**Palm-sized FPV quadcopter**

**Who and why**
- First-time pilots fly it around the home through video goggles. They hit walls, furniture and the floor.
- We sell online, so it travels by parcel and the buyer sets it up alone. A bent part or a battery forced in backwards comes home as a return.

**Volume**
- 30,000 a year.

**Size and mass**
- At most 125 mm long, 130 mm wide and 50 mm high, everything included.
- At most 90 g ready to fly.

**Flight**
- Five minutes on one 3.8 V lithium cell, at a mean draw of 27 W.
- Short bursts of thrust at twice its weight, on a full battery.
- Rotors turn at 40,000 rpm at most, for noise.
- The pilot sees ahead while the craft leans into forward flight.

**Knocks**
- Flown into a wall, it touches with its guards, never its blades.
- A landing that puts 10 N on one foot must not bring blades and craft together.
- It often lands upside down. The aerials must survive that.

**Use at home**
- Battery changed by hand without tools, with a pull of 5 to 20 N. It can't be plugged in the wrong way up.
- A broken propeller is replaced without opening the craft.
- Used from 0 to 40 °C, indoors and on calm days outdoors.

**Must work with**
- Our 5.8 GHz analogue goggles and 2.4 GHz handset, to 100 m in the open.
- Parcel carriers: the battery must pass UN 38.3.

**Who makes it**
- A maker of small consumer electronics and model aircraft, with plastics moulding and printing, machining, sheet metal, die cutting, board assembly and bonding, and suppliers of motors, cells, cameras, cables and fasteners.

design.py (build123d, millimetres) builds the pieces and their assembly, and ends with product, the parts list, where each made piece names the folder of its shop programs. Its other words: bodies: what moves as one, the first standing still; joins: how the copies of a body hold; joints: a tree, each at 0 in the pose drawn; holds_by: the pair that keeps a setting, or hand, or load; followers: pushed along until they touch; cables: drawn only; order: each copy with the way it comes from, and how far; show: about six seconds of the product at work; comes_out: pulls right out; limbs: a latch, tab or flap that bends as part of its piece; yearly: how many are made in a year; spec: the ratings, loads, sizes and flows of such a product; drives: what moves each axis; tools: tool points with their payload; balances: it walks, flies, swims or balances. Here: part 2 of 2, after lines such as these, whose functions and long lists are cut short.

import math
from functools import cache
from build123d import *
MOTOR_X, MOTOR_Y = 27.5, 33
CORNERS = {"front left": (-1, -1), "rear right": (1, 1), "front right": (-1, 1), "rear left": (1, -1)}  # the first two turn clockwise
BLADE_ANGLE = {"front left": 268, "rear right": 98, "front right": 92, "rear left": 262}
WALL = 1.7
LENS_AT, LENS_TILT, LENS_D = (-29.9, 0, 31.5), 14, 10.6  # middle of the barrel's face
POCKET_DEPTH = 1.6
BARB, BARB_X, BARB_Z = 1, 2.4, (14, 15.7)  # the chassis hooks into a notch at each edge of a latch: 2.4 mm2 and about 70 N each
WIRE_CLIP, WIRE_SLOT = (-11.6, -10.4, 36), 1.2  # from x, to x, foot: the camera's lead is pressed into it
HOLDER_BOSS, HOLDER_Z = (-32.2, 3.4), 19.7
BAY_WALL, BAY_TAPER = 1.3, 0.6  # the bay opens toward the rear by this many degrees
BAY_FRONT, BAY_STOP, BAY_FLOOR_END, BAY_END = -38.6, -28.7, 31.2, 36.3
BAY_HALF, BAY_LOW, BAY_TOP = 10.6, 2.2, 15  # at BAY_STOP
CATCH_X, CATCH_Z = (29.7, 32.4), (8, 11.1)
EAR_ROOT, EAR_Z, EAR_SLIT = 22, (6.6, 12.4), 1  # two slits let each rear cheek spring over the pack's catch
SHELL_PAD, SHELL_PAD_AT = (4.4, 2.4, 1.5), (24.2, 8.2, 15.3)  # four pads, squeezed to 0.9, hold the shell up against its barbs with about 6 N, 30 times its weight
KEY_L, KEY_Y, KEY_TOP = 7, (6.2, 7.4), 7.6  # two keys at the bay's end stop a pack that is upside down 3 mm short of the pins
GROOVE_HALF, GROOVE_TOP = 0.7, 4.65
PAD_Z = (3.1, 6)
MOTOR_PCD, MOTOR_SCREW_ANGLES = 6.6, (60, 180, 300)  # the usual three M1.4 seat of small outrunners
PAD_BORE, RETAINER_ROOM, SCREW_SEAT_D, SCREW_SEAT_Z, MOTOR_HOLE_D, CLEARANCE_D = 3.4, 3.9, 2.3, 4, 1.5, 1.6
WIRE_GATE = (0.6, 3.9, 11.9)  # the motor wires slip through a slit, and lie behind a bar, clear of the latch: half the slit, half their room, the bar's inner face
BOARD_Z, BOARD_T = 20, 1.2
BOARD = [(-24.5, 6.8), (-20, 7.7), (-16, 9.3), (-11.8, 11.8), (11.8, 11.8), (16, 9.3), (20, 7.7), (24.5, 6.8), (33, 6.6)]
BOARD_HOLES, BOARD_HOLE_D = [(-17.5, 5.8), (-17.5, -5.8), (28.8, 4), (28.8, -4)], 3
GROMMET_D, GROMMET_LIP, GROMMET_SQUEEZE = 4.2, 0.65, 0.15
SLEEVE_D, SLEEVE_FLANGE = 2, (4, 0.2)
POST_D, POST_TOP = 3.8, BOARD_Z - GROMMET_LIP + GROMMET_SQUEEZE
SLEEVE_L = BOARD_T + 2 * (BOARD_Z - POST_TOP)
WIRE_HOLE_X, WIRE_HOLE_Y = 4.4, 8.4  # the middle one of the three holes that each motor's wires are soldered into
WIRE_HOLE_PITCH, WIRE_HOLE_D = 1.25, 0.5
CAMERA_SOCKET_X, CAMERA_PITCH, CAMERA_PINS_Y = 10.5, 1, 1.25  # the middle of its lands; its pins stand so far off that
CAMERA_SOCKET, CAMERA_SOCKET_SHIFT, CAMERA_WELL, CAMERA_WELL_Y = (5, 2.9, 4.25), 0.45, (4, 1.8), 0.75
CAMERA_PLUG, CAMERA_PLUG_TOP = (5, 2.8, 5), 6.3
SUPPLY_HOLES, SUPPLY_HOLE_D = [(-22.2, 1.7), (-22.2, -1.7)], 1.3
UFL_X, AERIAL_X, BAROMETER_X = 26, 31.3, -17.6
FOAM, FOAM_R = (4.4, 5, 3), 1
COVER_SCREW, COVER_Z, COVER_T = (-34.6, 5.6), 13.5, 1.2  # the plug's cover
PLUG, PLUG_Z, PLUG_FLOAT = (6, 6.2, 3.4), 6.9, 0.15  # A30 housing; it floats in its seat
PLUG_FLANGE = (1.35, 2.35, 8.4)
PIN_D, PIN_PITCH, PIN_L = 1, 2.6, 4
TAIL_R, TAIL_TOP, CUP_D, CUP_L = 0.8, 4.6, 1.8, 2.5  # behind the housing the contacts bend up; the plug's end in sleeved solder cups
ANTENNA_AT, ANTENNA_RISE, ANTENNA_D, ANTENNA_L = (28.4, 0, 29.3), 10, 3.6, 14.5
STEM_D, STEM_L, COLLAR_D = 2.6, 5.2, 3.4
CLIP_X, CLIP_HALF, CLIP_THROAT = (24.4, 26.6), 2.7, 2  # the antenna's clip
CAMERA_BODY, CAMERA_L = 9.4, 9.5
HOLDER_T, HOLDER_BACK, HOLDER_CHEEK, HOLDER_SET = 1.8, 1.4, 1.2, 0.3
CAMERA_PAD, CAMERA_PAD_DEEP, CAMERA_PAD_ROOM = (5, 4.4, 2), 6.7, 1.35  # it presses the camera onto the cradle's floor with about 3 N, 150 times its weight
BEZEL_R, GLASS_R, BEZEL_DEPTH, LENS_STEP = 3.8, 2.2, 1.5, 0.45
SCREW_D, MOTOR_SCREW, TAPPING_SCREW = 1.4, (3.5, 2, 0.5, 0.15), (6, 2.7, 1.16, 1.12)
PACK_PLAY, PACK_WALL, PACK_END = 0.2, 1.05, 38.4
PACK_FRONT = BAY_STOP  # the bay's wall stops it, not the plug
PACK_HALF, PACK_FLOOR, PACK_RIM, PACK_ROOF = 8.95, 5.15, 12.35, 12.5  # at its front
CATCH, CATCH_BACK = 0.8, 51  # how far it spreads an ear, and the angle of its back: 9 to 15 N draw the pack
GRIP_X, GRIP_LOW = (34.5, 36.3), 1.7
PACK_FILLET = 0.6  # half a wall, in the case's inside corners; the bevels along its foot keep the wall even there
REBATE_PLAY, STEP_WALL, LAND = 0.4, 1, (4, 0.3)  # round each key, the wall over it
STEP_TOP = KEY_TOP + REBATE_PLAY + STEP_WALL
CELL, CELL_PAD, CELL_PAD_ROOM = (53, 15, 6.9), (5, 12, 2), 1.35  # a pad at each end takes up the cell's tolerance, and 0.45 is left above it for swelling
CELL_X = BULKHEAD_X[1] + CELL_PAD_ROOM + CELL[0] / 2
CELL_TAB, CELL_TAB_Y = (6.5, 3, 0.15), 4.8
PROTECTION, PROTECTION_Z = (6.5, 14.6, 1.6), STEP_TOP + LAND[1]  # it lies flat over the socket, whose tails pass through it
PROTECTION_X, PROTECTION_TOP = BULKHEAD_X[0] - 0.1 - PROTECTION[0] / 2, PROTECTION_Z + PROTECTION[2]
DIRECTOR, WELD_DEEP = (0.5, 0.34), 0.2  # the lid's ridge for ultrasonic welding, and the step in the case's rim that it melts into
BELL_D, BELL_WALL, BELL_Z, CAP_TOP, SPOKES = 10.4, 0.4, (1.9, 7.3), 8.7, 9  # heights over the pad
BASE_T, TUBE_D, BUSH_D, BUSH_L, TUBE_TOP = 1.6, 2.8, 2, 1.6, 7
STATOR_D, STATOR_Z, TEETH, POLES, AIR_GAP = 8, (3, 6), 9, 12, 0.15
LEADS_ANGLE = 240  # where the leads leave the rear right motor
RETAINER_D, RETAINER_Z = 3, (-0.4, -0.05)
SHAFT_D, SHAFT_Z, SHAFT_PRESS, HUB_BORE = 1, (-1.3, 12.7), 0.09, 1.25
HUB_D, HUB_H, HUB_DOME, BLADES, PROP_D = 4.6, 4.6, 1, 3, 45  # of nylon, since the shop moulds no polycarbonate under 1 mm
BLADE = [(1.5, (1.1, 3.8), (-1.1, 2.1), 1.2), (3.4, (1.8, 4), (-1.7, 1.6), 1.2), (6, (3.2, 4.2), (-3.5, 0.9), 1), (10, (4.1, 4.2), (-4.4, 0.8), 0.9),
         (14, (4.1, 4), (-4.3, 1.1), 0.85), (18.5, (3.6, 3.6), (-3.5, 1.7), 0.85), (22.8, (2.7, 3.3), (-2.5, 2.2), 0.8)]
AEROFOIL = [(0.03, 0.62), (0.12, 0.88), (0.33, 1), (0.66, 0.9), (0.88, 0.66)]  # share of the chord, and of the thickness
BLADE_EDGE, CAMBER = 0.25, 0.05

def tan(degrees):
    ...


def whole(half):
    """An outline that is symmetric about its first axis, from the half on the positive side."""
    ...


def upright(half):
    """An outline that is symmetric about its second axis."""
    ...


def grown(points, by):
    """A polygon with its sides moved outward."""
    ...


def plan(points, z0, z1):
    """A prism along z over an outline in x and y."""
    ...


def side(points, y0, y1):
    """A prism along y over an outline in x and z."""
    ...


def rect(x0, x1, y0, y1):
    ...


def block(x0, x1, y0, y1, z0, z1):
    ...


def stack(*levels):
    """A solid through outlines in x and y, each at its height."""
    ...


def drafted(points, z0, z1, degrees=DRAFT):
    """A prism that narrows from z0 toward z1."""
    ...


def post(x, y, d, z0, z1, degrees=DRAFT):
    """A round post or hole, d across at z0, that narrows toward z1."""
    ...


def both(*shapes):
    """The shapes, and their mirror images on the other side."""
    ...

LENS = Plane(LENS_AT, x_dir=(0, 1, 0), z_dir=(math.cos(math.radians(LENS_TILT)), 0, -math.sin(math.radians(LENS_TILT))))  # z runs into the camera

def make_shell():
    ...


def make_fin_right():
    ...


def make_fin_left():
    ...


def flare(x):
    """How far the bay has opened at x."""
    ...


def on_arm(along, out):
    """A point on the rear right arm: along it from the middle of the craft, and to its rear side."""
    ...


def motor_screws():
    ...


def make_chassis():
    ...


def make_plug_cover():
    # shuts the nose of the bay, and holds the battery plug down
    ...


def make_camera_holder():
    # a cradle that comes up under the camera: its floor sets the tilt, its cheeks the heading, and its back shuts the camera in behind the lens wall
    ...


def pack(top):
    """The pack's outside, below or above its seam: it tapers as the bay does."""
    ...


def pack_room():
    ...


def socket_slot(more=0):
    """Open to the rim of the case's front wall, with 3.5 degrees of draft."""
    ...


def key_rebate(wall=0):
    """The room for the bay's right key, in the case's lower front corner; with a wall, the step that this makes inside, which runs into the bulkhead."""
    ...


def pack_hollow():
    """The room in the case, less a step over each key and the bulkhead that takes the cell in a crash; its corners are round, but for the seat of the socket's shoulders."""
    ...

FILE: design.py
def seam(tip, high):
    """A ridge under the inner half of the rim, so wide at its tip; it stops at the socket's slot."""
    middle = DIRECTOR[0] / 2 + 0.03
    outer, inner = (stack((grown(pack_room(), middle + k * DIRECTOR[0] / 2), PACK_RIM), (grown(pack_room(), middle + k * tip / 2), PACK_RIM - high)) for k in (1, -1))
    return outer.cut(inner, block(PACK_FRONT - 1, PACK_FRONT + 2, -4.2, 4.2, 10, 14))


@cache
def make_battery_case():
    stop, (x0, x1) = PACK_FRONT + PLUG_FLANGE[1] + PLUG_FLOAT, CATCH_X
    with BuildPart() as case:
        add(pack(False))
        add(side([(36.8, 2), (PACK_END + 1, 2), (PACK_END + 1, 6.2)], -12, 12), mode=Mode.SUBTRACT)
        # a catch on each side: a long lead-in, and a steeper back that meets the window's edge and still lets go
        ear, root = BAY_HALF - BAY_WALL + flare(x1), PACK_HALF + flare(x0) - 0.4
        back = lambda y: (x1 - 0.1 - (y - ear) / tan(CATCH_BACK), y)
        crest = back(ear + CATCH)
        add(both(plan([(x0 - 0.5, root), (crest[0] - 0.25, crest[1]), crest, back(root)], CATCH_Z[0] + 0.3, CATCH_Z[1] - 0.3)))
        # finger groove, and a square ridge under its end
        add(drafted(rect(31.6, 33, -5.2, 5.2), 3, 4.1, 10), mode=Mode.SUBTRACT)
        add(drafted(rect(*GRIP_X, -5.2, 5.2), 3.8, GRIP_LOW, 3))
        # rooms for the cell and for the socket
        add(pack_hollow(), mode=Mode.SUBTRACT)
        add([socket_slot(), *both(key_rebate())], mode=Mode.SUBTRACT)
        # ribs behind the socket's shoulders, and a land on each step that carries the protection module clear of the round corners
        add(both(block(stop, stop + 1.2, PLUG[1] / 2 + PLUG_FLOAT, KEY_Y[0] - 1, PACK_FLOOR - 0.2, PACK_FLOOR + 2.8)))
        add(both(block(PROTECTION_X - LAND[0] / 2, PROTECTION_X + LAND[0] / 2, KEY_Y[0], PACK_HALF - PACK_WALL + 0.3, STEP_TOP - 0.3, PROTECTION_Z)))
        add(plan(grown(pack_room(), DIRECTOR[0] + 0.03), PACK_RIM - WELD_DEEP, PACK_RIM), mode=Mode.SUBTRACT)
    return case.part


@cache
def make_battery_lid(welded=True):
    wall_x = pack_room()[0][0]
    with BuildPart() as lid:
        add(pack(True))
        add(drafted(grown(pack_room(), -0.1), PACK_RIM, PACK_ROOF), mode=Mode.SUBTRACT)
        add(seam(DIRECTOR[0], WELD_DEEP) if welded else seam(0.04, DIRECTOR[1]))
        # a tongue shuts the socket's slot, and two ribs beside it hold the protection module down; the ridge in the rim's step sets the tail, so that nothing reaches down to the pouch
        add(socket_slot(-0.08) & drafted(rect(PACK_FRONT + 0.02, wall_x + 0.15, -5, 5), PACK_RIM, PLUG_Z + PLUG[2] / 2 + PLUG_FLOAT))
        x, y, corner = wall_x + 0.1, PACK_HALF - PACK_WALL - 0.1, PACK_FILLET * 0.6
        add(both(drafted([(x, y - 1.2), (wall_x + 5, y - 1.2), (wall_x + 5, y), (x + corner, y), (x, y - corner)], PACK_ROOF, PROTECTION_TOP + 0.25)))
    return lid.part


def make_cell():
    with BuildPart() as cell:
        Box(*CELL, align=(Align.CENTER, Align.CENTER, Align.MIN))
        fillet(cell.edges().filter_by(Axis.X), 1.2)
    return cell.part


def make_cell_tab():
    """It leaves the pouch's front over the bulkhead, and laps 4 mm on the protection module."""
    with BuildPart() as tab:
        Box(*CELL_TAB, align=(Align.MAX, Align.CENTER, Align.MIN))
    return tab.part


def make_cell_protection():
    with BuildPart() as module:
        Box(*PROTECTION, align=(Align.CENTER, Align.CENTER, Align.MIN))
        with Locations(*[(PACK_FRONT + PLUG[0] + TAIL_R - PROTECTION_X, k * PIN_PITCH / 2) for k in (1, -1)]):
            Hole(PIN_D / 2 + 0.05)
    return module.part


def make_battery_connector(male):
    """A30, right-angled: the mating face lies at x = 0, and the housing behind it toward +x."""
    length, wide, high = PLUG
    with BuildPart() as connector:
        Box(length, wide, high, align=(Align.MIN, Align.CENTER, Align.CENTER))
        add(block(*PLUG_FLANGE[:2], -PLUG_FLANGE[2] / 2, PLUG_FLANGE[2] / 2, -high / 2, high / 2))
        with BuildSketch(Plane.YZ):
            with GridLocations(PIN_PITCH, 0, 2, 1):
                Circle(PIN_D / 2 + (0 if male else 0.02))
        extrude(amount=-PIN_L if male else PIN_L + 0.4, mode=Mode.ADD if male else Mode.SUBTRACT)
        chamfer(connector.edges().filter_by(GeomType.CIRCLE).group_by(Axis.X)[0], 0.3)
        for y in (-PIN_PITCH / 2, PIN_PITCH / 2):
            with BuildSketch(Plane((length, y, 0), z_dir=(1, 0, 0))):
                Circle(PIN_D / 2)
            revolve(axis=Axis((length, 0, TAIL_R), (0, -1, 0)), revolution_arc=90)
            add(post(length + TAIL_R, y, PIN_D, TAIL_R, TAIL_TOP, 0))
            if male:
                add(post(length + TAIL_R, y, CUP_D, TAIL_TOP - CUP_L, TAIL_TOP, 0))
    return connector.part


# ======== propellers

def mean_line(row):
    """The cambered middle of a blade's section, from the leading to the trailing edge."""
    radius, (y0, z0), (y1, z1), _ = row
    return Edge.make_three_point_arc((radius, y0, z0), (radius, (y0 + y1) / 2, (z0 + z1) / 2 + CAMBER * (y0 - y1)), (radius, y1, z1))


@cache
def make_propeller_ccw():
    sections = []
    for row in BLADE:
        stations = [(0, BLADE_EDGE), *((at, share * row[-1]) for at, share in AEROFOIL), (1, BLADE_EDGE)]
        top, bottom = ([mean_line(row) @ at + Vector(0, 0, k * thick / 2) for at, thick in stations] for k in (1, -1))
        sections.append(Wire([Edge.make_spline(top), Edge.make_line(top[-1], bottom[-1]), Edge.make_spline(bottom[::-1]), Edge.make_line(bottom[0], top[0])]))
    blade = Solid.make_loft(sections) & Solid.make_cylinder(PROP_D / 2, 8)
    with BuildPart() as propeller:
        Cylinder(HUB_D / 2, HUB_H + HUB_DOME, align=(Align.CENTER, Align.CENTER, Align.MIN))
        fillet(propeller.edges().sort_by(Axis.Z)[-1], HUB_DOME + 0.5)
        with PolarLocations(0, BLADES):
            add(blade)
        # three flats in the bore are crushed on the 1 mm shaft, behind a lead-in; damp and relaxed they still hold about 20 N, 50 times the thrust
        with BuildSketch():
            Circle(HUB_BORE / 2)
            RegularPolygon((SHAFT_D - SHAFT_PRESS) / 2, BLADES, major_radius=False, mode=Mode.INTERSECT)
        extrude(amount=SHAFT_Z[1] - CAP_TOP + 0.3, mode=Mode.SUBTRACT)
        add(post(0, 0, HUB_BORE + 0.3, 0, 0.4, 45), mode=Mode.SUBTRACT)
    return propeller.part


@cache
def make_propeller_cw():
    with BuildPart() as propeller:
        add(make_propeller_ccw().mirror(Plane.XZ))
    return propeller.part


# ======== the bought motor, part by part: z = 0 is its mounting face, and its leads leave toward +x

def ring(outer, inner, z0, z1):
    with BuildPart() as part:
        with BuildSketch(Plane.XY.offset(z0)):
            Circle(outer / 2)
            Circle(inner / 2, mode=Mode.SUBTRACT)
        extrude(amount=z1 - z0)
    return part.part


def make_motor_base():
    with BuildPart() as base:
        with BuildSketch():
            Circle(2.4)
            with PolarLocations(MOTOR_PCD / 4, 3, MOTOR_SCREW_ANGLES[0]):
                SlotCenterToCenter(MOTOR_PCD / 2, 2.5)
            with PolarLocations(MOTOR_PCD / 2, 3, MOTOR_SCREW_ANGLES[0]):
                Circle(SCREW_D / 2, mode=Mode.SUBTRACT)
        extrude(amount=BASE_T)
        Cylinder(TUBE_D / 2, TUBE_TOP, align=(Align.CENTER, Align.CENTER, Align.MIN))
        Cylinder(BUSH_D / 2, TUBE_TOP, align=(Align.CENTER, Align.CENTER, Align.MIN), mode=Mode.SUBTRACT)
    return base.part


def make_motor_bush():
    return ring(BUSH_D, SHAFT_D + 0.04, 0, BUSH_L)


def make_motor_stator():
    with BuildPart() as stator:
        with BuildSketch(Plane.XY.offset(STATOR_Z[0])):
            Circle(STATOR_D / 2)
            Circle(STATOR_D / 2 - 0.35, mode=Mode.SUBTRACT)
            with PolarLocations(STATOR_D / 2, TEETH, 180 / TEETH):
                Rectangle(1.2, 0.6, mode=Mode.SUBTRACT)
            with PolarLocations(2.7, TEETH):
                Rectangle(2.2, 0.6)
            Circle(TUBE_D / 2 + 0.45)
            Circle(TUBE_D / 2, mode=Mode.SUBTRACT)
        extrude(amount=STATOR_Z[1] - STATOR_Z[0])
    return stator.part


def make_motor_winding():
    high = STATOR_Z[1] - STATOR_Z[0]
    with BuildPart() as coil:
        with BuildSketch(Plane.YZ.offset(2.05)):
            with Locations((0, sum(STATOR_Z) / 2)):
                RectangleRounded(1.4, high + 1.3, 0.6)
                Rectangle(0.6, high, mode=Mode.SUBTRACT)
        extrude(amount=1.45)
    with BuildPart() as winding:
        with PolarLocations(0, TEETH):
            add(coil.part)
        add(ring(5.4, 4.4, STATOR_Z[0] - 0.85, STATOR_Z[0] - 0.45))  # the links from coil to coil
    return winding.part


def make_motor_bell():
    return ring(BELL_D, BELL_D - 2 * BELL_WALL, *BELL_Z)


def make_motor_magnet():
    with BuildPart() as magnet:
        with BuildSketch(Plane.XZ):
            Polygon(*rect(STATOR_D / 2 + AIR_GAP, BELL_D / 2 - BELL_WALL, STATOR_Z[0] - 0.3, STATOR_Z[1] + 0.3), align=None)
        revolve(revolution_arc=0.8 * 360 / POLES)
    return magnet.part


def make_motor_cap():
    outer, inner, rim = BELL_D / 2, BELL_D / 2 - BELL_WALL, BELL_Z[1]
    with BuildPart() as cap:
        with BuildSketch(Plane.XZ):
            Polygon((SHAFT_D / 2, TUBE_TOP + 0.05), (1.1, TUBE_TOP + 0.05), (1.9, CAP_TOP - 0.8), (4.4, rim - 0.1), (4.4, rim - 0.8), (inner, rim - 0.8), (inner, rim), (outer, rim),
                    (outer, rim + 0.4), (4.6, rim + 0.65), (2.2, CAP_TOP), (SHAFT_D / 2, CAP_TOP), align=None)
        revolve()
        with BuildSketch(Plane.XY.offset(rim - 1)):
            with PolarLocations(0, SPOKES):
                Polygon((2.4, -0.45), (4.25, -1.1), (4.25, 1.1), (2.4, 0.45), align=None)
        extrude(amount=3, mode=Mode.SUBTRACT)
    return cap.part


def make_motor_shaft():
    with BuildPart() as shaft:
        add(post(0, 0, SHAFT_D, *SHAFT_Z, 0))
        chamfer(shaft.edges().filter_by(GeomType.CIRCLE), 0.15)
        add(ring(RETAINER_D, SHAFT_D - 0.3, *RETAINER_Z), mode=Mode.SUBTRACT)
    return shaft.part


def make_motor_clip():
    with BuildPart() as clip:
        add(ring(RETAINER_D, SHAFT_D - 0.3, *RETAINER_Z))
        add(plan([(0.2, 0), (2, -0.9), (2, 0.9)], -1, 0), mode=Mode.SUBTRACT)
    return clip.part

# ======== other bought parts

def make_screw(d, length, head_d, head_h, point):
    """A cross-recessed pan head screw; its head bears on z = 0."""
    with BuildPart() as screw:
        Cylinder(head_d / 2, head_h, align=(Align.CENTER, Align.CENTER, Align.MIN))
        chamfer(screw.edges().sort_by(Axis.Z)[-1], head_h / 3)
        with BuildSketch(Plane.XZ):
            Polygon((0, 0), (0, -length), (0.15 if point > d / 2 else d / 2 - point, -length), (d / 2, point - length), (d / 2, 0), align=None)
        revolve()
        with BuildSketch(Plane.XY.offset(head_h)):
            Rectangle(head_d * 0.62, 0.3)
            Rectangle(0.3, head_d * 0.62)
        extrude(amount=-head_h * 0.7, mode=Mode.SUBTRACT)
    return screw.part


def make_camera():
    """z runs from the barrel's face into the camera, y is up."""
    shoulder, half = POCKET_DEPTH + WALL + 0.05, CAMERA_BODY / 2
    with BuildPart() as camera:
        Cylinder(LENS_D / 2, shoulder, align=(Align.CENTER, Align.CENTER, Align.MIN))
        chamfer(camera.edges().sort_by(Axis.Z)[0], 0.4)
        add(plan(upright([(half, -half), (half, half - 1.6), (half - 1.6, half)]), shoulder, CAMERA_L))
        add(post(0, 0, 2 * BEZEL_R, 0, BEZEL_DEPTH, 0), mode=Mode.SUBTRACT)
    return camera.part


def make_lens_ring():
    with BuildPart() as bezel:
        with BuildSketch(Plane.XZ):
            Polygon((BEZEL_R, 0.3), (BEZEL_R, BEZEL_DEPTH), (GLASS_R, BEZEL_DEPTH), (GLASS_R, 0.9), (BEZEL_R - 0.5, 0.3), align=None)
        revolve()
    return bezel.part


def make_lens():
    with BuildPart() as lens:
        with BuildSketch(Plane.XZ):
            with BuildLine():
                crown = SagittaArc((0, 0.3), (GLASS_R - 2 * LENS_STEP, 0.6), -0.08)
                steps = [(GLASS_R - n * LENS_STEP, z) for n, z in ((2, 0.4), (1, 0.4), (1, 0.65), (0, 0.65))]
                Polyline(crown @ 1, *steps, (GLASS_R, BEZEL_DEPTH), (0, BEZEL_DEPTH), crown @ 0)
            make_face()
        revolve()
    return lens.part


def make_antenna():
    """A sleeved 5.8 GHz dipole: its soft stem runs toward -x with a collar on each side of the clip, and the rod rises behind it."""
    way = Vector(1, 0, tan(ANTENNA_RISE)).normalized()
    with BuildPart() as antenna:
        add(Solid.make_cylinder(ANTENNA_D / 2, ANTENNA_L - 1.5, Plane(way * 1.5, z_dir=way)))
        chamfer(antenna.edges().filter_by(GeomType.CIRCLE), 0.3)
        add(Solid.make_cylinder(STEM_D / 2, STEM_L + 2.2, Plane((-STEM_L, 0, 0), z_dir=(1, 0, 0))))
        add([Solid.make_cylinder(COLLAR_D / 2, 1.2, Plane((x - ANTENNA_AT[0], 0, 0), z_dir=(k, 0, 0))) for x, k in zip(CLIP_X, (-1, 1))])
    return antenna.part


def make_grommet():
    with BuildPart() as grommet:
        add(ring(GROMMET_D, SLEEVE_D, -GROMMET_LIP, BOARD_T + GROMMET_LIP))
        add(ring(GROMMET_D + 1, BOARD_HOLE_D, 0, BOARD_T), mode=Mode.SUBTRACT)
    return grommet.part


def make_grommet_sleeve():
    """It stands on the post, so that the screw clamps through steel, and squeezes the grommet by a set amount."""
    with BuildPart() as sleeve:
        add(ring(SLEEVE_D, CLEARANCE_D - 0.1, 0, SLEEVE_L))
        add(ring(SLEEVE_FLANGE[0], CLEARANCE_D - 0.1, SLEEVE_L, SLEEVE_L + SLEEVE_FLANGE[1]))
    return sleeve.part


def make_camera_socket():
    """JST BM03B-SRSS-TB: it stands on z = 0, with its solder tails toward -y and its pins off the middle of its well."""
    floor = CAMERA_PLUG_TOP - CAMERA_PLUG[2]
    with BuildPart() as socket:
        with Locations((0, CAMERA_SOCKET_SHIFT)):
            Box(*CAMERA_SOCKET, align=(Align.CENTER, Align.CENTER, Align.MIN))
        with BuildSketch(Plane((0, CAMERA_WELL_Y, floor))):
            Rectangle(*CAMERA_WELL)
        extrude(amount=CAMERA_SOCKET[2], mode=Mode.SUBTRACT)
        with GridLocations(CAMERA_PITCH, 0, 3, 1):
            add(block(-0.1, 0.1, CAMERA_SOCKET_SHIFT - CAMERA_SOCKET[1] / 2 - 0.7, 0, 0, 0.3))
            add(post(0, CAMERA_PINS_Y, 0.3, floor, floor + 2.2, 0))
    return socket.part


def make_camera_plug():
    """JST SHR-03V-S-B, in the frame of its socket."""
    floor = CAMERA_PLUG_TOP - CAMERA_PLUG[2]
    with BuildPart() as plug:
        with BuildSketch(Plane((0, CAMERA_WELL_Y, floor))):
            Rectangle(CAMERA_WELL[0] + 0.03, CAMERA_WELL[1] + 0.03)
        extrude(amount=CAMERA_PLUG[2])
        with Locations((0, CAMERA_SOCKET_SHIFT, CAMERA_PLUG_TOP)):
            Box(*CAMERA_PLUG[:2], CAMERA_PLUG_TOP - CAMERA_SOCKET[2] - 0.3, align=(Align.CENTER, Align.CENTER, Align.MAX))
        with GridLocations(CAMERA_PITCH, 0, 3, 1):
            add(post(0, CAMERA_PINS_Y, 0.31, floor, floor + 2.4, 0), mode=Mode.SUBTRACT)
    return plug.part


def make_antenna_socket():
    """U.FL-R-SMT."""
    with BuildPart() as socket:
        Box(2.6, 2.6, 0.35, align=(Align.CENTER, Align.CENTER, Align.MIN))
        Cylinder(1, 1.25, align=(Align.CENTER, Align.CENTER, Align.MIN))
    return socket.part


def make_antenna_plug():
    """U.FL-LP, in the frame of its socket; the coax leaves toward -x."""
    with BuildPart() as plug:
        add(post(0, 0, 2.7, 0.4, 2.4, 0))
        add(block(-3.2, 0, -0.7, 0.7, 1.3, 2.4))
        add(post(0, 0, 1.97, 0, 1.25, 0), mode=Mode.SUBTRACT)
    return plug.part


# ======== flight controller

# each motor's wires are soldered in on the motor's side, and the camera's socket lies across the middle
WIRE_HOLES = [(sx * (WIRE_HOLE_X + k * WIRE_HOLE_PITCH), sy * WIRE_HOLE_Y) for sx, sy in CORNERS.values() for k in (-1, 0, 1)]
CAMERA_SOCKET_AT = Location((CAMERA_SOCKET_X, 0), -90)


@cache
def make_flight_controller():
    with BuildPart() as board:
        with BuildSketch():
            Polygon(*whole(BOARD)[::-1], align=None)
            with Locations(*BOARD_HOLES):
                Circle(BOARD_HOLE_D / 2, mode=Mode.SUBTRACT)
            with Locations(*SUPPLY_HOLES):
                Circle(SUPPLY_HOLE_D / 2, mode=Mode.SUBTRACT)
            with Locations(*WIRE_HOLES, (AERIAL_X, 0)):
                Circle(WIRE_HOLE_D / 2, mode=Mode.SUBTRACT)
        extrude(amount=BOARD_T)
    return board.part


def foam(size, corner=0.5):
    with BuildPart() as pad:
        with BuildSketch():
            RectangleRounded(*size[:2], corner)
        extrude(amount=size[2])
    return pad.part


def make_barometer_foam():
    # open-cell foam that keeps the rotors' wind off the barometer
    return foam(FOAM, FOAM_R)


# ======== self-adhesive pads of firm microcellular urethane, 0.2 MPa when squeezed by a third, drawn at their free thickness

def make_shell_pad():
    return foam(SHELL_PAD)


def make_camera_pad():
    return foam(CAMERA_PAD)


def make_cell_pad():
    return foam(CELL_PAD)


# ======== cables

BOARD_TOP = BOARD_Z + BOARD_T
COAX_Z = BOARD_TOP + 1.9


def lead(d, finish, *corners, body="airframe"):
    """A cable that runs straight from corner to corner, and bends round each with a radius of 3.2 diameters."""
    p = [Vector(corner) for corner in corners]
    ways = [(b - a).normalized() for a, b in zip(p, p[1:])]
    through = [(p[0], ways[0])]
    for corner, before, after in zip(p[1:], ways, ways[1:]):
        half, radius = math.radians(before.get_angle(after)) / 2, 3.2 * d
        reach, inward = radius * math.tan(half), (after - before).normalized() * radius * (1 / math.cos(half) - 1)
        through += [(corner - before * reach, before), (corner + inward, (before + after).normalized()), (corner + after * reach, after)]
    through.append((p[-1], ways[-1]))
    return {"d": d, "finish": finish, "through": [[body, [round(v, 2) for v in point], [round(v, 3) for v in way]] for point, way in through]}


def motor_lead(sx, sy, k):
    """One of a motor's three wires: off the pad, along the groove under the arm, up the bay's side behind the bar, and over the board's edge into its hole."""
    level, x, pin = GROOVE_TOP - 0.92 - 0.61 * k, 2.4 - 0.7 * k, (WIRE_HOLE_X - WIRE_HOLE_PITCH * k, WIRE_HOLE_Y)
    on_the_arm = [(39.9, 3.15 + 0.7 * k, 8.1), (31.8 + level, 2.9 + 0.6 * k, level), (33.8, 0, level), (16.2, 0, level)]
    inside, edge = WIRE_GATE[2] - 0.45, BOARD[3][1] + 0.4
    riser = [(x, inside + 0.7, level), (x, inside, BARB_Z[0] - 2), (x, inside, BARB_Z[1] + 0.8), (x, edge, BOARD_Z - 0.5), (x, edge, BOARD_TOP + 2.1)]
    corners = [*((*on_arm(along, out), z) for along, out, z in on_the_arm), *riser, (*pin, BOARD_TOP + 2.1), (*pin, BOARD_TOP)]
    return lead(0.6, "black rubber", *((sx * x, sy * y, z) for x, y, z in corners))


def supply_lead(k, finish):
    """Straight up out of its solder cup, and back over the bay's roof to the board."""
    x, y, z, hole = BAY_STOP - PLUG_FLOAT - PLUG[0] - TAIL_R, k * PIN_PITCH / 2, PLUG_Z + TAIL_TOP, SUPPLY_HOLES[k < 0]
    return lead(1.5, finish, (x, y, z), (x, y, z + 5), (hole[0] - 1.4, k, z + 4.6), (*hole, BOARD_Z))


def camera_lead(k, finish):
    """Bunched in the clip under the crown, and then one fold, which opens as the shell is lifted and shuts again by the same way."""
    y, bunch, z = k * CAMERA_PITCH, k * WIRE_SLOT / 4, WIRE_CLIP[2] + 2.1 + (0 if k else 0.55)
    pin, top = CAMERA_SOCKET_X + CAMERA_PINS_Y, BOARD_TOP + CAMERA_PLUG_TOP
    fold = [(WIRE_CLIP[0] - 2.6, bunch, z), (0, bunch, z), (16.5, y, 33), (16.5, y, top + 2), (pin, y, top + 2), (pin, y, top)]
    return lead(0.6, finish, *(LENS.from_local_coords((y, 2.6, deep)) for deep in (CAMERA_L, CAMERA_L + 3.4)), *fold)


def coax():
    """It lies in one fold beside the camera's socket, so that the shell can be lifted."""
    z, y = ANTENNA_AT[2], 3.7
    return lead(0.8, "black rubber", (ANTENNA_AT[0] - STEM_L, 0, z), (21.5, 0, z), (17, y, z), (0, y, z), (0, y, COAX_Z + 0.5), (15, y, COAX_Z + 0.5), (20.5, 0, COAX_Z), (UFL_X - 3.2, 0, COAX_Z))


if __name__ == "__main__":
    here, turned = Location(), Rot(180, 0, 0)
    axes = [Pos(sx * MOTOR_X, sy * MOTOR_Y, PAD_Z[1]) for sx, sy in CORNERS.values()]
    leads = [math.degrees(math.atan2(sy * math.sin(math.radians(LEADS_ANGLE)), sx * math.cos(math.radians(LEADS_ANGLE)))) for sx, sy in CORNERS.values()]
    motors = [axis * Rot(0, 0, angle) for axis, angle in zip(axes, leads)]
    hubs = [axis * Pos(0, 0, CAP_TOP) * Rot(0, 0, BLADE_ANGLE[corner]) for axis, corner in zip(axes, CORNERS)]
    on_board = Pos(0, 0, BOARD_TOP)
    base, bush, stator, winding = make_motor_base(), make_motor_bush(), make_motor_stator(), make_motor_winding()
    bell, magnet, cap, shaft, clip = make_motor_bell(), make_motor_magnet(), make_motor_cap(), make_motor_shaft(), make_motor_clip()
    motor_screw, tapping_screw = make_screw(SCREW_D, *MOTOR_SCREW), make_screw(SCREW_D, *TAPPING_SCREW)
    grommet, sleeve = make_grommet(), make_grommet_sleeve()
    shell_pad, cell_pad, cell_tab = make_shell_pad(), make_cell_pad(), make_cell_tab()
    assembly = Compound(children=[
        here * make_chassis(),  # Chassis-1
        here * make_shell(),  # Shell-1
        *[Pos(sx * SHELL_PAD_AT[0], sy * SHELL_PAD_AT[1], SHELL_PAD_AT[2]) * shell_pad for sx, sy in CORNERS.values()],  # Shell pad
        here * make_fin_left(),  # Fin left-1
        here * make_fin_right(),  # Fin right-1
        *[hub * make_propeller_cw() for hub in hubs[:2]],  # Propeller CW
        *[hub * make_propeller_ccw() for hub in hubs[2:]],  # Propeller CCW
        *[motor * base for motor in motors],  # Motor base
        *[motor * Pos(0, 0, z) * bush for motor in motors for z in (0, TUBE_TOP - BUSH_L)],  # Motor bush
        *[motor * stator for motor in motors],  # Motor stator
        *[motor * winding for motor in motors],  # Motor winding
        *[motor * bell for motor in motors],  # Motor bell
        *[motor * Rot(0, 0, k * 360 / POLES) * magnet for motor in motors for k in range(POLES)],  # Motor magnet
        *[motor * cap for motor in motors],  # Motor cap
        *[motor * shaft for motor in motors],  # Motor shaft
        *[motor * clip for motor in motors],  # Motor clip
        *[Pos(sx * x, sy * y, SCREW_SEAT_Z) * turned * motor_screw for sx, sy in CORNERS.values() for x, y in motor_screws()],  # Motor screw
        Pos(0, 0, BOARD_Z) * make_flight_controller(),  # Flight controller-1
        *[Pos(x, y, BOARD_Z) * grommet for x, y in BOARD_HOLES],  # Grommet
        *[Pos(x, y, POST_TOP) * sleeve for x, y in BOARD_HOLES],  # Grommet sleeve
        *[Pos(x, y, POST_TOP + SLEEVE_L + SLEEVE_FLANGE[1]) * tapping_screw for x, y in BOARD_HOLES],  # Board screw
        on_board * Pos(BAROMETER_X, 0) * make_barometer_foam(),  # Barometer foam-1
        on_board * CAMERA_SOCKET_AT * make_camera_socket(),  # Camera socket-1
        on_board * CAMERA_SOCKET_AT * make_camera_plug(),  # Camera plug-1
        on_board * Pos(UFL_X, 0) * make_antenna_socket(),  # Antenna socket-1
        on_board * Pos(UFL_X, 0) * make_antenna_plug(),  # Antenna plug-1
        Pos(ANTENNA_AT) * make_antenna(),  # Video antenna-1
        Location(LENS) * make_camera(),  # Camera-1
        Location(LENS) * make_lens_ring(),  # Camera lens ring-1
        Location(LENS) * make_lens(),  # Camera lens-1
        Location(LENS) * Pos(0, CAMERA_BODY / 2, CAMERA_PAD_DEEP) * Rot(-90, 0, 0) * make_camera_pad(),  # Camera pad-1
        here * make_camera_holder(),  # Camera holder-1
        *[Pos(HOLDER_BOSS[0], k * HOLDER_BOSS[1], HOLDER_Z - HOLDER_T) * turned * tapping_screw for k in (1, -1)],  # Holder screw
        Pos(BAY_STOP - PLUG_FLOAT, 0, PLUG_Z) * Rot(0, 0, 180) * make_battery_connector(True),  # Battery plug-1
        here * make_plug_cover(),  # Plug cover-1
        *[Pos(COVER_SCREW[0], k * COVER_SCREW[1], COVER_Z + COVER_T) * tapping_screw for k in (1, -1)],  # Cover screw
        here * make_battery_case(),  # Battery case-1
        here * make_battery_lid(),  # Battery lid-1
        Pos(CELL_X, 0, PACK_FLOOR) * make_cell(),  # Battery cell-1
        *[Pos(CELL_X - CELL[0] / 2, k * CELL_TAB_Y, PROTECTION_TOP) * cell_tab for k in (1, -1)],  # Cell tab
        *[Pos(CELL_X + k * CELL[0] / 2, 0, PACK_FLOOR + PACK_FILLET + CELL_PAD[0] / 2) * Rot(0, 90 * k, 0) * cell_pad for k in (-1, 1)],  # Cell pad
        Pos(PROTECTION_X, 0, PROTECTION_Z) * make_cell_protection(),  # Cell protection-1
        Pos(PACK_FRONT, 0, PLUG_Z) * make_battery_connector(False),  # Battery socket-1
    ])


# ======== product

def copies(name, first, last):
    return [f"{name}-{n}" for n in range(first, last + 1)]


def moulded(name, material, finish):
    return {name: {"folder": name.lower().replace(" ", "_"), "material": material, "finish": finish}}


def motor_part(material, finish, grams):
    return {"bought": "0803 brushless outrunner motor, 15000 KV, 1S 3.8 V, 5 A, sensorless", "material": material, "finish": finish, "grams": grams}


def camera_part(material, finish, grams):
    return {"bought": "analogue FPV camera, 130 degree lens, 5 V 0.5 W", "material": material, "finish": finish, "grams": grams}


def cell_part(material, finish, grams):
    return {"bought": "LiHV lithium polymer pouch cell, 3.8 V 0.6 Ah, 40C", "material": material, "finish": finish, "grams": grams}


def stator_parts(n):
    return [f"Motor base-{n}", f"Motor stator-{n}", f"Motor winding-{n}", *copies("Motor bush", 2 * n - 1, 2 * n)]


def rotor_parts(n):
    return [f"Motor bell-{n}", f"Motor cap-{n}", f"Motor shaft-{n}", f"Motor clip-{n}", *copies("Motor magnet", POLES * (n - 1) + 1, POLES * n)]


def flight(*phases):
    angles, steps = dict.fromkeys(CORNERS, 0), []
    for seconds, *turns in phases:
        angles = {corner: angles[corner] - 360 * n * sx * sy for (corner, (sx, sy)), n in zip(CORNERS.items(), turns)}
        steps.append({"move": angles, "seconds": seconds, "steady": True})
    return steps


WHITE, BLACK, SMOKE = "#dcdcda plastic", "#222224 plastic", "#3c3c3e plastic"
UP, DOWN, REAR = [0, 0, 1], [0, 0, -1], [1, 0, 0]
PROPELLERS = [*copies("Propeller CW", 1, 2), *copies("Propeller CCW", 1, 2)]
ROTORS = list(zip(range(1, 5), CORNERS, PROPELLERS))
PACK = ["Battery case-1", "Battery lid-1", "Battery cell-1", "Cell protection-1", "Battery socket-1", *copies("Cell tab", 1, 2), *copies("Cell pad", 1, 2)]
BOARD_SOCKETS = ["Camera socket-1", "Antenna socket-1"]
PACK_TRAVEL = BAY_END - BAY_STOP + 2
EARS = {"left ear": -1, "right ear": 1}
HOLE_PLACES = [(x - MOTOR_X, y - MOTOR_Y) for x, y in motor_screws()]

product = {
    "name": "FPV whoop quadcopter drone",
    "yearly": 30000,
    "pieces": {
        **moulded("Chassis", "PC", BLACK),
        **moulded("Shell", "PC-ABS", WHITE),
        **moulded("Fin left", "PC-ABS", WHITE),
        **moulded("Fin right", "PC-ABS", WHITE),
        **moulded("Propeller CW", "PA6", SMOKE),
        **moulded("Propeller CCW", "PA6", SMOKE),
        **moulded("Camera holder", "PC", BLACK),
        **moulded("Plug cover", "PC", BLACK),
        **moulded("Battery case", "PC-ABS", BLACK),
        **moulded("Battery lid", "PC-ABS", BLACK),
        "Flight controller": {"folder": "flight_controller", "material": "FR4", "finish": "black plastic"},
        **{name: {"folder": name.lower().replace(" ", "_"), "material": "foam", "finish": "dark grey foam"} for name in ("Barometer foam", "Shell pad", "Camera pad", "Cell pad")},
        "Motor base": {**motor_part("aluminium", "black paint", 0.15),
                       "threads": [{"male": False, "d": SCREW_D, "pitch": 0.3, "from": [x, y, 0], "to": [x, y, BASE_T]} for x, y in HOLE_PLACES]},
        "Motor bush": motor_part("bronze", "bronze", 0.026),
        "Motor stator": motor_part("steel", "blackened steel", 0.48),
        "Motor winding": motor_part("copper", "copper", 0.48),
        "Motor bell": motor_part("steel", "#d8d8d8 paint", 0.53),
        "Motor magnet": motor_part("neodymium", "nickel", 0.033),
        "Motor cap": motor_part("aluminium", "black paint", 0.15),
        "Motor shaft": motor_part("hardened steel", "steel", 0.084),
        "Motor clip": motor_part("stainless steel", "steel", 0.018),
        # driven to 0.008 N m, which puts 20 MPa under the head; the patch locks it
        "Motor screw": {"bought": "cross-recessed pan head screw M1.4x3.5 with nylon patch", "material": "steel", "finish": "blackened steel", "grams": 0.05,
                        "threads": [{"male": True, "d": SCREW_D, "pitch": 0.3, "from": [0, 0, 0], "to": [0, 0, -MOTOR_SCREW[0]]}]},
        **{name: {"bought": f"TAPPING {SCREW_D}x{TAPPING_SCREW[0]}"} for name in ("Board screw", "Holder screw", "Cover screw")},
        "Grommet": {"bought": "silicone damping grommet, for a 3 mm hole in a 1.2 mm board", "material": "silicone rubber", "finish": "black rubber", "grams": 0.02},
        "Grommet sleeve": {"bought": "flanged spacer sleeve 2 x 2.2", "material": "steel", "finish": "nickel", "grams": 0.04},
        "Camera socket": {"bought": "JST SH BM03B-SRSS-TB header", "material": "nylon", "finish": BLACK, "grams": 0.07},
        "Camera plug": {"bought": "JST SH SHR-03V-S-B plug with crimp contacts", "material": "nylon", "finish": BLACK, "grams": 0.05},
        "Antenna socket": {"bought": "U.FL-R-SMT-1 coax socket", "material": "brass", "finish": "gold", "grams": 0.02},
        "Antenna plug": {"bought": "U.FL-LP coax plug", "material": "brass", "finish": "gold", "grams": 0.05},
        "Video antenna": {"bought": "sleeved dipole antenna, 5.8 GHz", "material": "TPE", "finish": BLACK, "grams": 0.6},
        "Camera": camera_part("plastic", "black plastic", 1.8),
        "Camera lens ring": camera_part("aluminium", "aluminium", 0.1),
        "Camera lens": camera_part("glass", "#1a2226 plastic", 0.05),
        "Battery plug": {"bought": "A30 right-angle plug on two 22 AWG silicone leads, 15 A lasting, 30 A in bursts", "material": "nylon", "finish": "white plastic", "grams": 0.9},
        "Battery socket": {"bought": "A30 right-angle socket, 15 A lasting, 30 A in bursts", "material": "nylon", "finish": "white plastic", "grams": 0.3},
        "Battery cell": cell_part("lithium polymer", "aluminium", 11.4),
        "Cell tab": cell_part("nickel", "nickel", 0.026),
        "Cell protection": {"bought": "1S LiHV protection module with NTC thermistor, 2 milliohm, 20 A lasting, trips at 23 A", "material": "FR4", "finish": "green plastic", "grams": 0.3},
    },
    "bodies": {"airframe": ["Chassis-1"], **{f"{corner} rotor": [*rotor_parts(n), propeller] for n, corner, propeller in ROTORS}, "battery": PACK},
    "joins": [
        ["Shell-1", "Chassis-1", "snap"],
        *[[fin, "Shell-1", "glue"] for fin in ("Fin left-1", "Fin right-1")],  # solvent, on the root's sides and end
        *[[pad, "Chassis-1", "glue"] for pad in copies("Shell pad", 1, 4)],
        ["Camera pad-1", "Camera-1", "glue"],
        ["Video antenna-1", "Shell-1", "snap"],
        *[[part, "Camera-1", "glue"] for part in ("Camera lens ring-1", "Camera lens-1")],
        *[[propeller, f"Motor shaft-{n}", "press"] for n, _, propeller in ROTORS],
        *[[socket, "Flight controller-1", "solder"] for socket in BOARD_SOCKETS],
        ["Camera plug-1", "Camera socket-1", "press"],  # held by the housing's friction lock
        ["Antenna plug-1", "Antenna socket-1", "press"],  # its sprung shell clicks into a groove
        ["Barometer foam-1", "Flight controller-1", "glue"],  # by its rim only; it yields over the barometer and its capacitors
        *[[part, "Battery cell-1", "glue"] for part in ("Battery case-1", *copies("Cell pad", 1, 2))],
        *[[part, "Cell protection-1", "solder"] for part in (*copies("Cell tab", 1, 2), "Battery socket-1")],
        ["Battery lid-1", "Battery case-1", "weld"],  # ultrasonic, along the lid's ridge
    ],
    "joints": [
        *[{"name": corner, "type": "hinge", "on": "airframe", "moves": f"{corner} rotor", "at": [sx * MOTOR_X, sy * MOTOR_Y, PAD_Z[1]], "axis": UP} for corner, (sx, sy) in CORNERS.items()],
        {"name": "battery", "type": "slide", "on": "airframe", "moves": "battery", "at": [0, 0, PLUG_Z], "axis": REAR, "range": [0, PACK_TRAVEL],
         "comes_out": True, "holds_by": ["Battery case-1", "Chassis-1"]},
    ],
    "limbs": [{"name": name, "of": "Chassis-1", "box": [[EAR_ROOT, min(k * 9.4, k * 11.6), EAR_Z[0] - 0.3], [BAY_END + 0.2, max(k * 9.4, k * 11.6), EAR_Z[1] + 0.3]],
               "at": [EAR_ROOT, k * BAY_HALF, sum(EAR_Z) / 2], "axis": [0, 0, k], "range": [0, 7]} for name, k in EARS.items()],
    "followers": [{"joint": name, "between": [name, "Battery case-1"], "toward": -1} for name in EARS],
    # 0.64 mN m an ampere: 2.1 A at 25,500 rpm in hover, and 4.7 A at 39,500 rpm at full throttle on a full cell
    "drives": [{"joint": corner, "by": [f"Motor stator-{n}", f"Motor bell-{n}"], "rated": 0.0013, "peak": 0.003, "speed": 40000 * 6} for n, corner, _ in ROTORS],
    "tools": [{"on": "Camera lens-1", "at": list(LENS_AT), "payload_kg": 0}],
    "balances": True,
    # Rails: VBAT, 3.8 V from the cell through its protection, the A30 pair, two 22 AWG leads and a shunt, 6 A in hover and 19 A in bursts; pulling the pack is the only switch.
    #   +5V, 0.3 A from a step-up converter on VBAT, feeds the camera and the regulator; +3V2, 0.17 A from that regulator, feeds processor, sensors and radios.
    #   The processor reads volts and amperes in each pass of its 4 kHz loop, ramps the throttle so that the draw stays within 19 A while the rotors speed up,
    #   holds it to 15 A after 2 s, caps each rotor at 40,000 rpm, and lands at 3.3 V; disarming, lost signal or a stalled rotor cuts the bridges.
    #   Behind it the protection opens at 23 A, under the cell's 24, and on a deep discharge or heat.
    # Motors: each has a six-MOSFET bridge and a back-EMF controller on VBAT, and three 30 AWG wires soldered to the board.
    #   The 1.25 mm plugs that motors of this size are sold with would carry more than their catalogue's 1 A.
    # Camera: 5 V, ground and video in three wires to its keyed 1 mm plug; the processor writes its display into the video. Gyro and barometer sit on the board's SPI bus.
    # Antennas: the video transmitter's coax to a U.FL plug, and a stiff, formed 31 mm wire for the 2.4 GHz receiver, which stands inside the board's outline.
    "cables": [
        *[motor_lead(sx, sy, k) for sx, sy in CORNERS.values() for k in (-1, 0, 1)],
        supply_lead(1, "red rubber"), supply_lead(-1, "black rubber"),
        camera_lead(1, "red rubber"), camera_lead(0, "black rubber"), camera_lead(-1, "yellow rubber"),
        coax(),
        lead(0.5, "black rubber", (AERIAL_X, 0, BOARD_TOP), (AERIAL_X, 0, BOARD_TOP + 2.4), (24, -4.2, 25.6), (4, -4.2, 29.5)),
    ],
    "order": [
        {"put": ["Chassis-1"]},
        *[{"put": [*stator_parts(n), *rotor_parts(n)], "from": UP, "travel": 15} for n, _, _ in ROTORS],
        {"put": copies("Motor screw", 1, 12), "from": DOWN, "travel": 8},
        {"group": "board", "steps": [
            {"put": ["Flight controller-1"]},
            {"put": BOARD_SOCKETS, "from": UP, "travel": 6},
            {"put": ["Barometer foam-1"], "from": UP, "travel": 6},
            {"put": copies("Grommet", 1, 4), "from": UP, "travel": 4},
            {"put": copies("Grommet sleeve", 1, 4), "from": UP, "travel": 4}]},
        {"put": ["Battery plug-1"], "from": UP, "travel": 14},
        {"put": ["Plug cover-1"], "from": UP, "travel": 10},
        {"put": copies("Cover screw", 1, 2), "from": UP, "travel": 8},
        {"put": copies("Shell pad", 1, 4), "from": UP, "travel": 8},
        {"put": ["@board"], "from": UP, "travel": 12},  # over the tinned ends of the plug's formed leads, which are then soldered from above
        {"put": copies("Board screw", 1, 4), "from": UP, "travel": 8},  # then the motors' wires are soldered in from above
        {"group": "camera", "steps": [
            {"put": ["Camera-1", "Camera lens ring-1", "Camera lens-1"]},
            {"put": ["Camera pad-1"], "from": UP, "travel": 6}]},
        {"group": "shell", "steps": [
            {"put": ["Shell-1"]},
            {"put": ["@camera"], "path": [[round(4.6 * v, 2) for v in LENS.z_dir], [0, 0, -28]]},
            {"put": ["Camera holder-1"], "from": DOWN, "travel": 20},
            {"put": copies("Holder screw", 1, 2), "from": DOWN, "travel": 12},
            {"put": ["Video antenna-1"], "path": [[0, 0, -4.5], [18, 0, 0]]},
            {"put": ["Fin left-1"], "from": [0, -1, 0], "travel": 15},
            {"put": ["Fin right-1"], "from": [0, 1, 0], "travel": 15}]},
        {"put": ["Camera plug-1", "Antenna plug-1"], "from": UP, "travel": 8},  # on the camera's and the antenna's leads, with the shell held above
        {"put": ["@shell"], "from": UP, "travel": 30},
        {"put": PROPELLERS, "from": UP, "travel": 15},
        {"group": "cell", "steps": [
            {"put": ["Battery socket-1"]},
            {"put": ["Cell protection-1"], "from": UP, "travel": 6},
            {"put": ["Battery cell-1", *copies("Cell tab", 1, 2)], "from": UP, "travel": 10},
            {"put": ["Cell pad-1"], "path": [[-0.3, 0, 0], [0, 0, -8]]},
            {"put": ["Cell pad-2"], "from": REAR, "travel": 4}]},
        {"group": "pack", "steps": [
            {"put": ["Battery case-1"]},
            {"put": ["@cell"], "from": UP, "travel": 10},
            {"put": ["Battery lid-1"], "from": UP, "travel": 8}]},
        {"put": ["@pack"], "from": REAR, "travel": PACK_TRAVEL},
    ],
    "show": flight((1, 1, 1, 1, 1), (1.2, 4, 4, 4, 4), (1, 2, 4, 2, 4), (1, 2, 4, 4, 2), (1, 4, 4, 2, 2), (1, 3, 3, 3, 3)),
    "spec": {"size": [110, 118, 45], "grams": 78, "volts": 3.8, "watts": 27, "run_hours": 0.083, "celsius": [0, 40], "rpm": 40000},
}
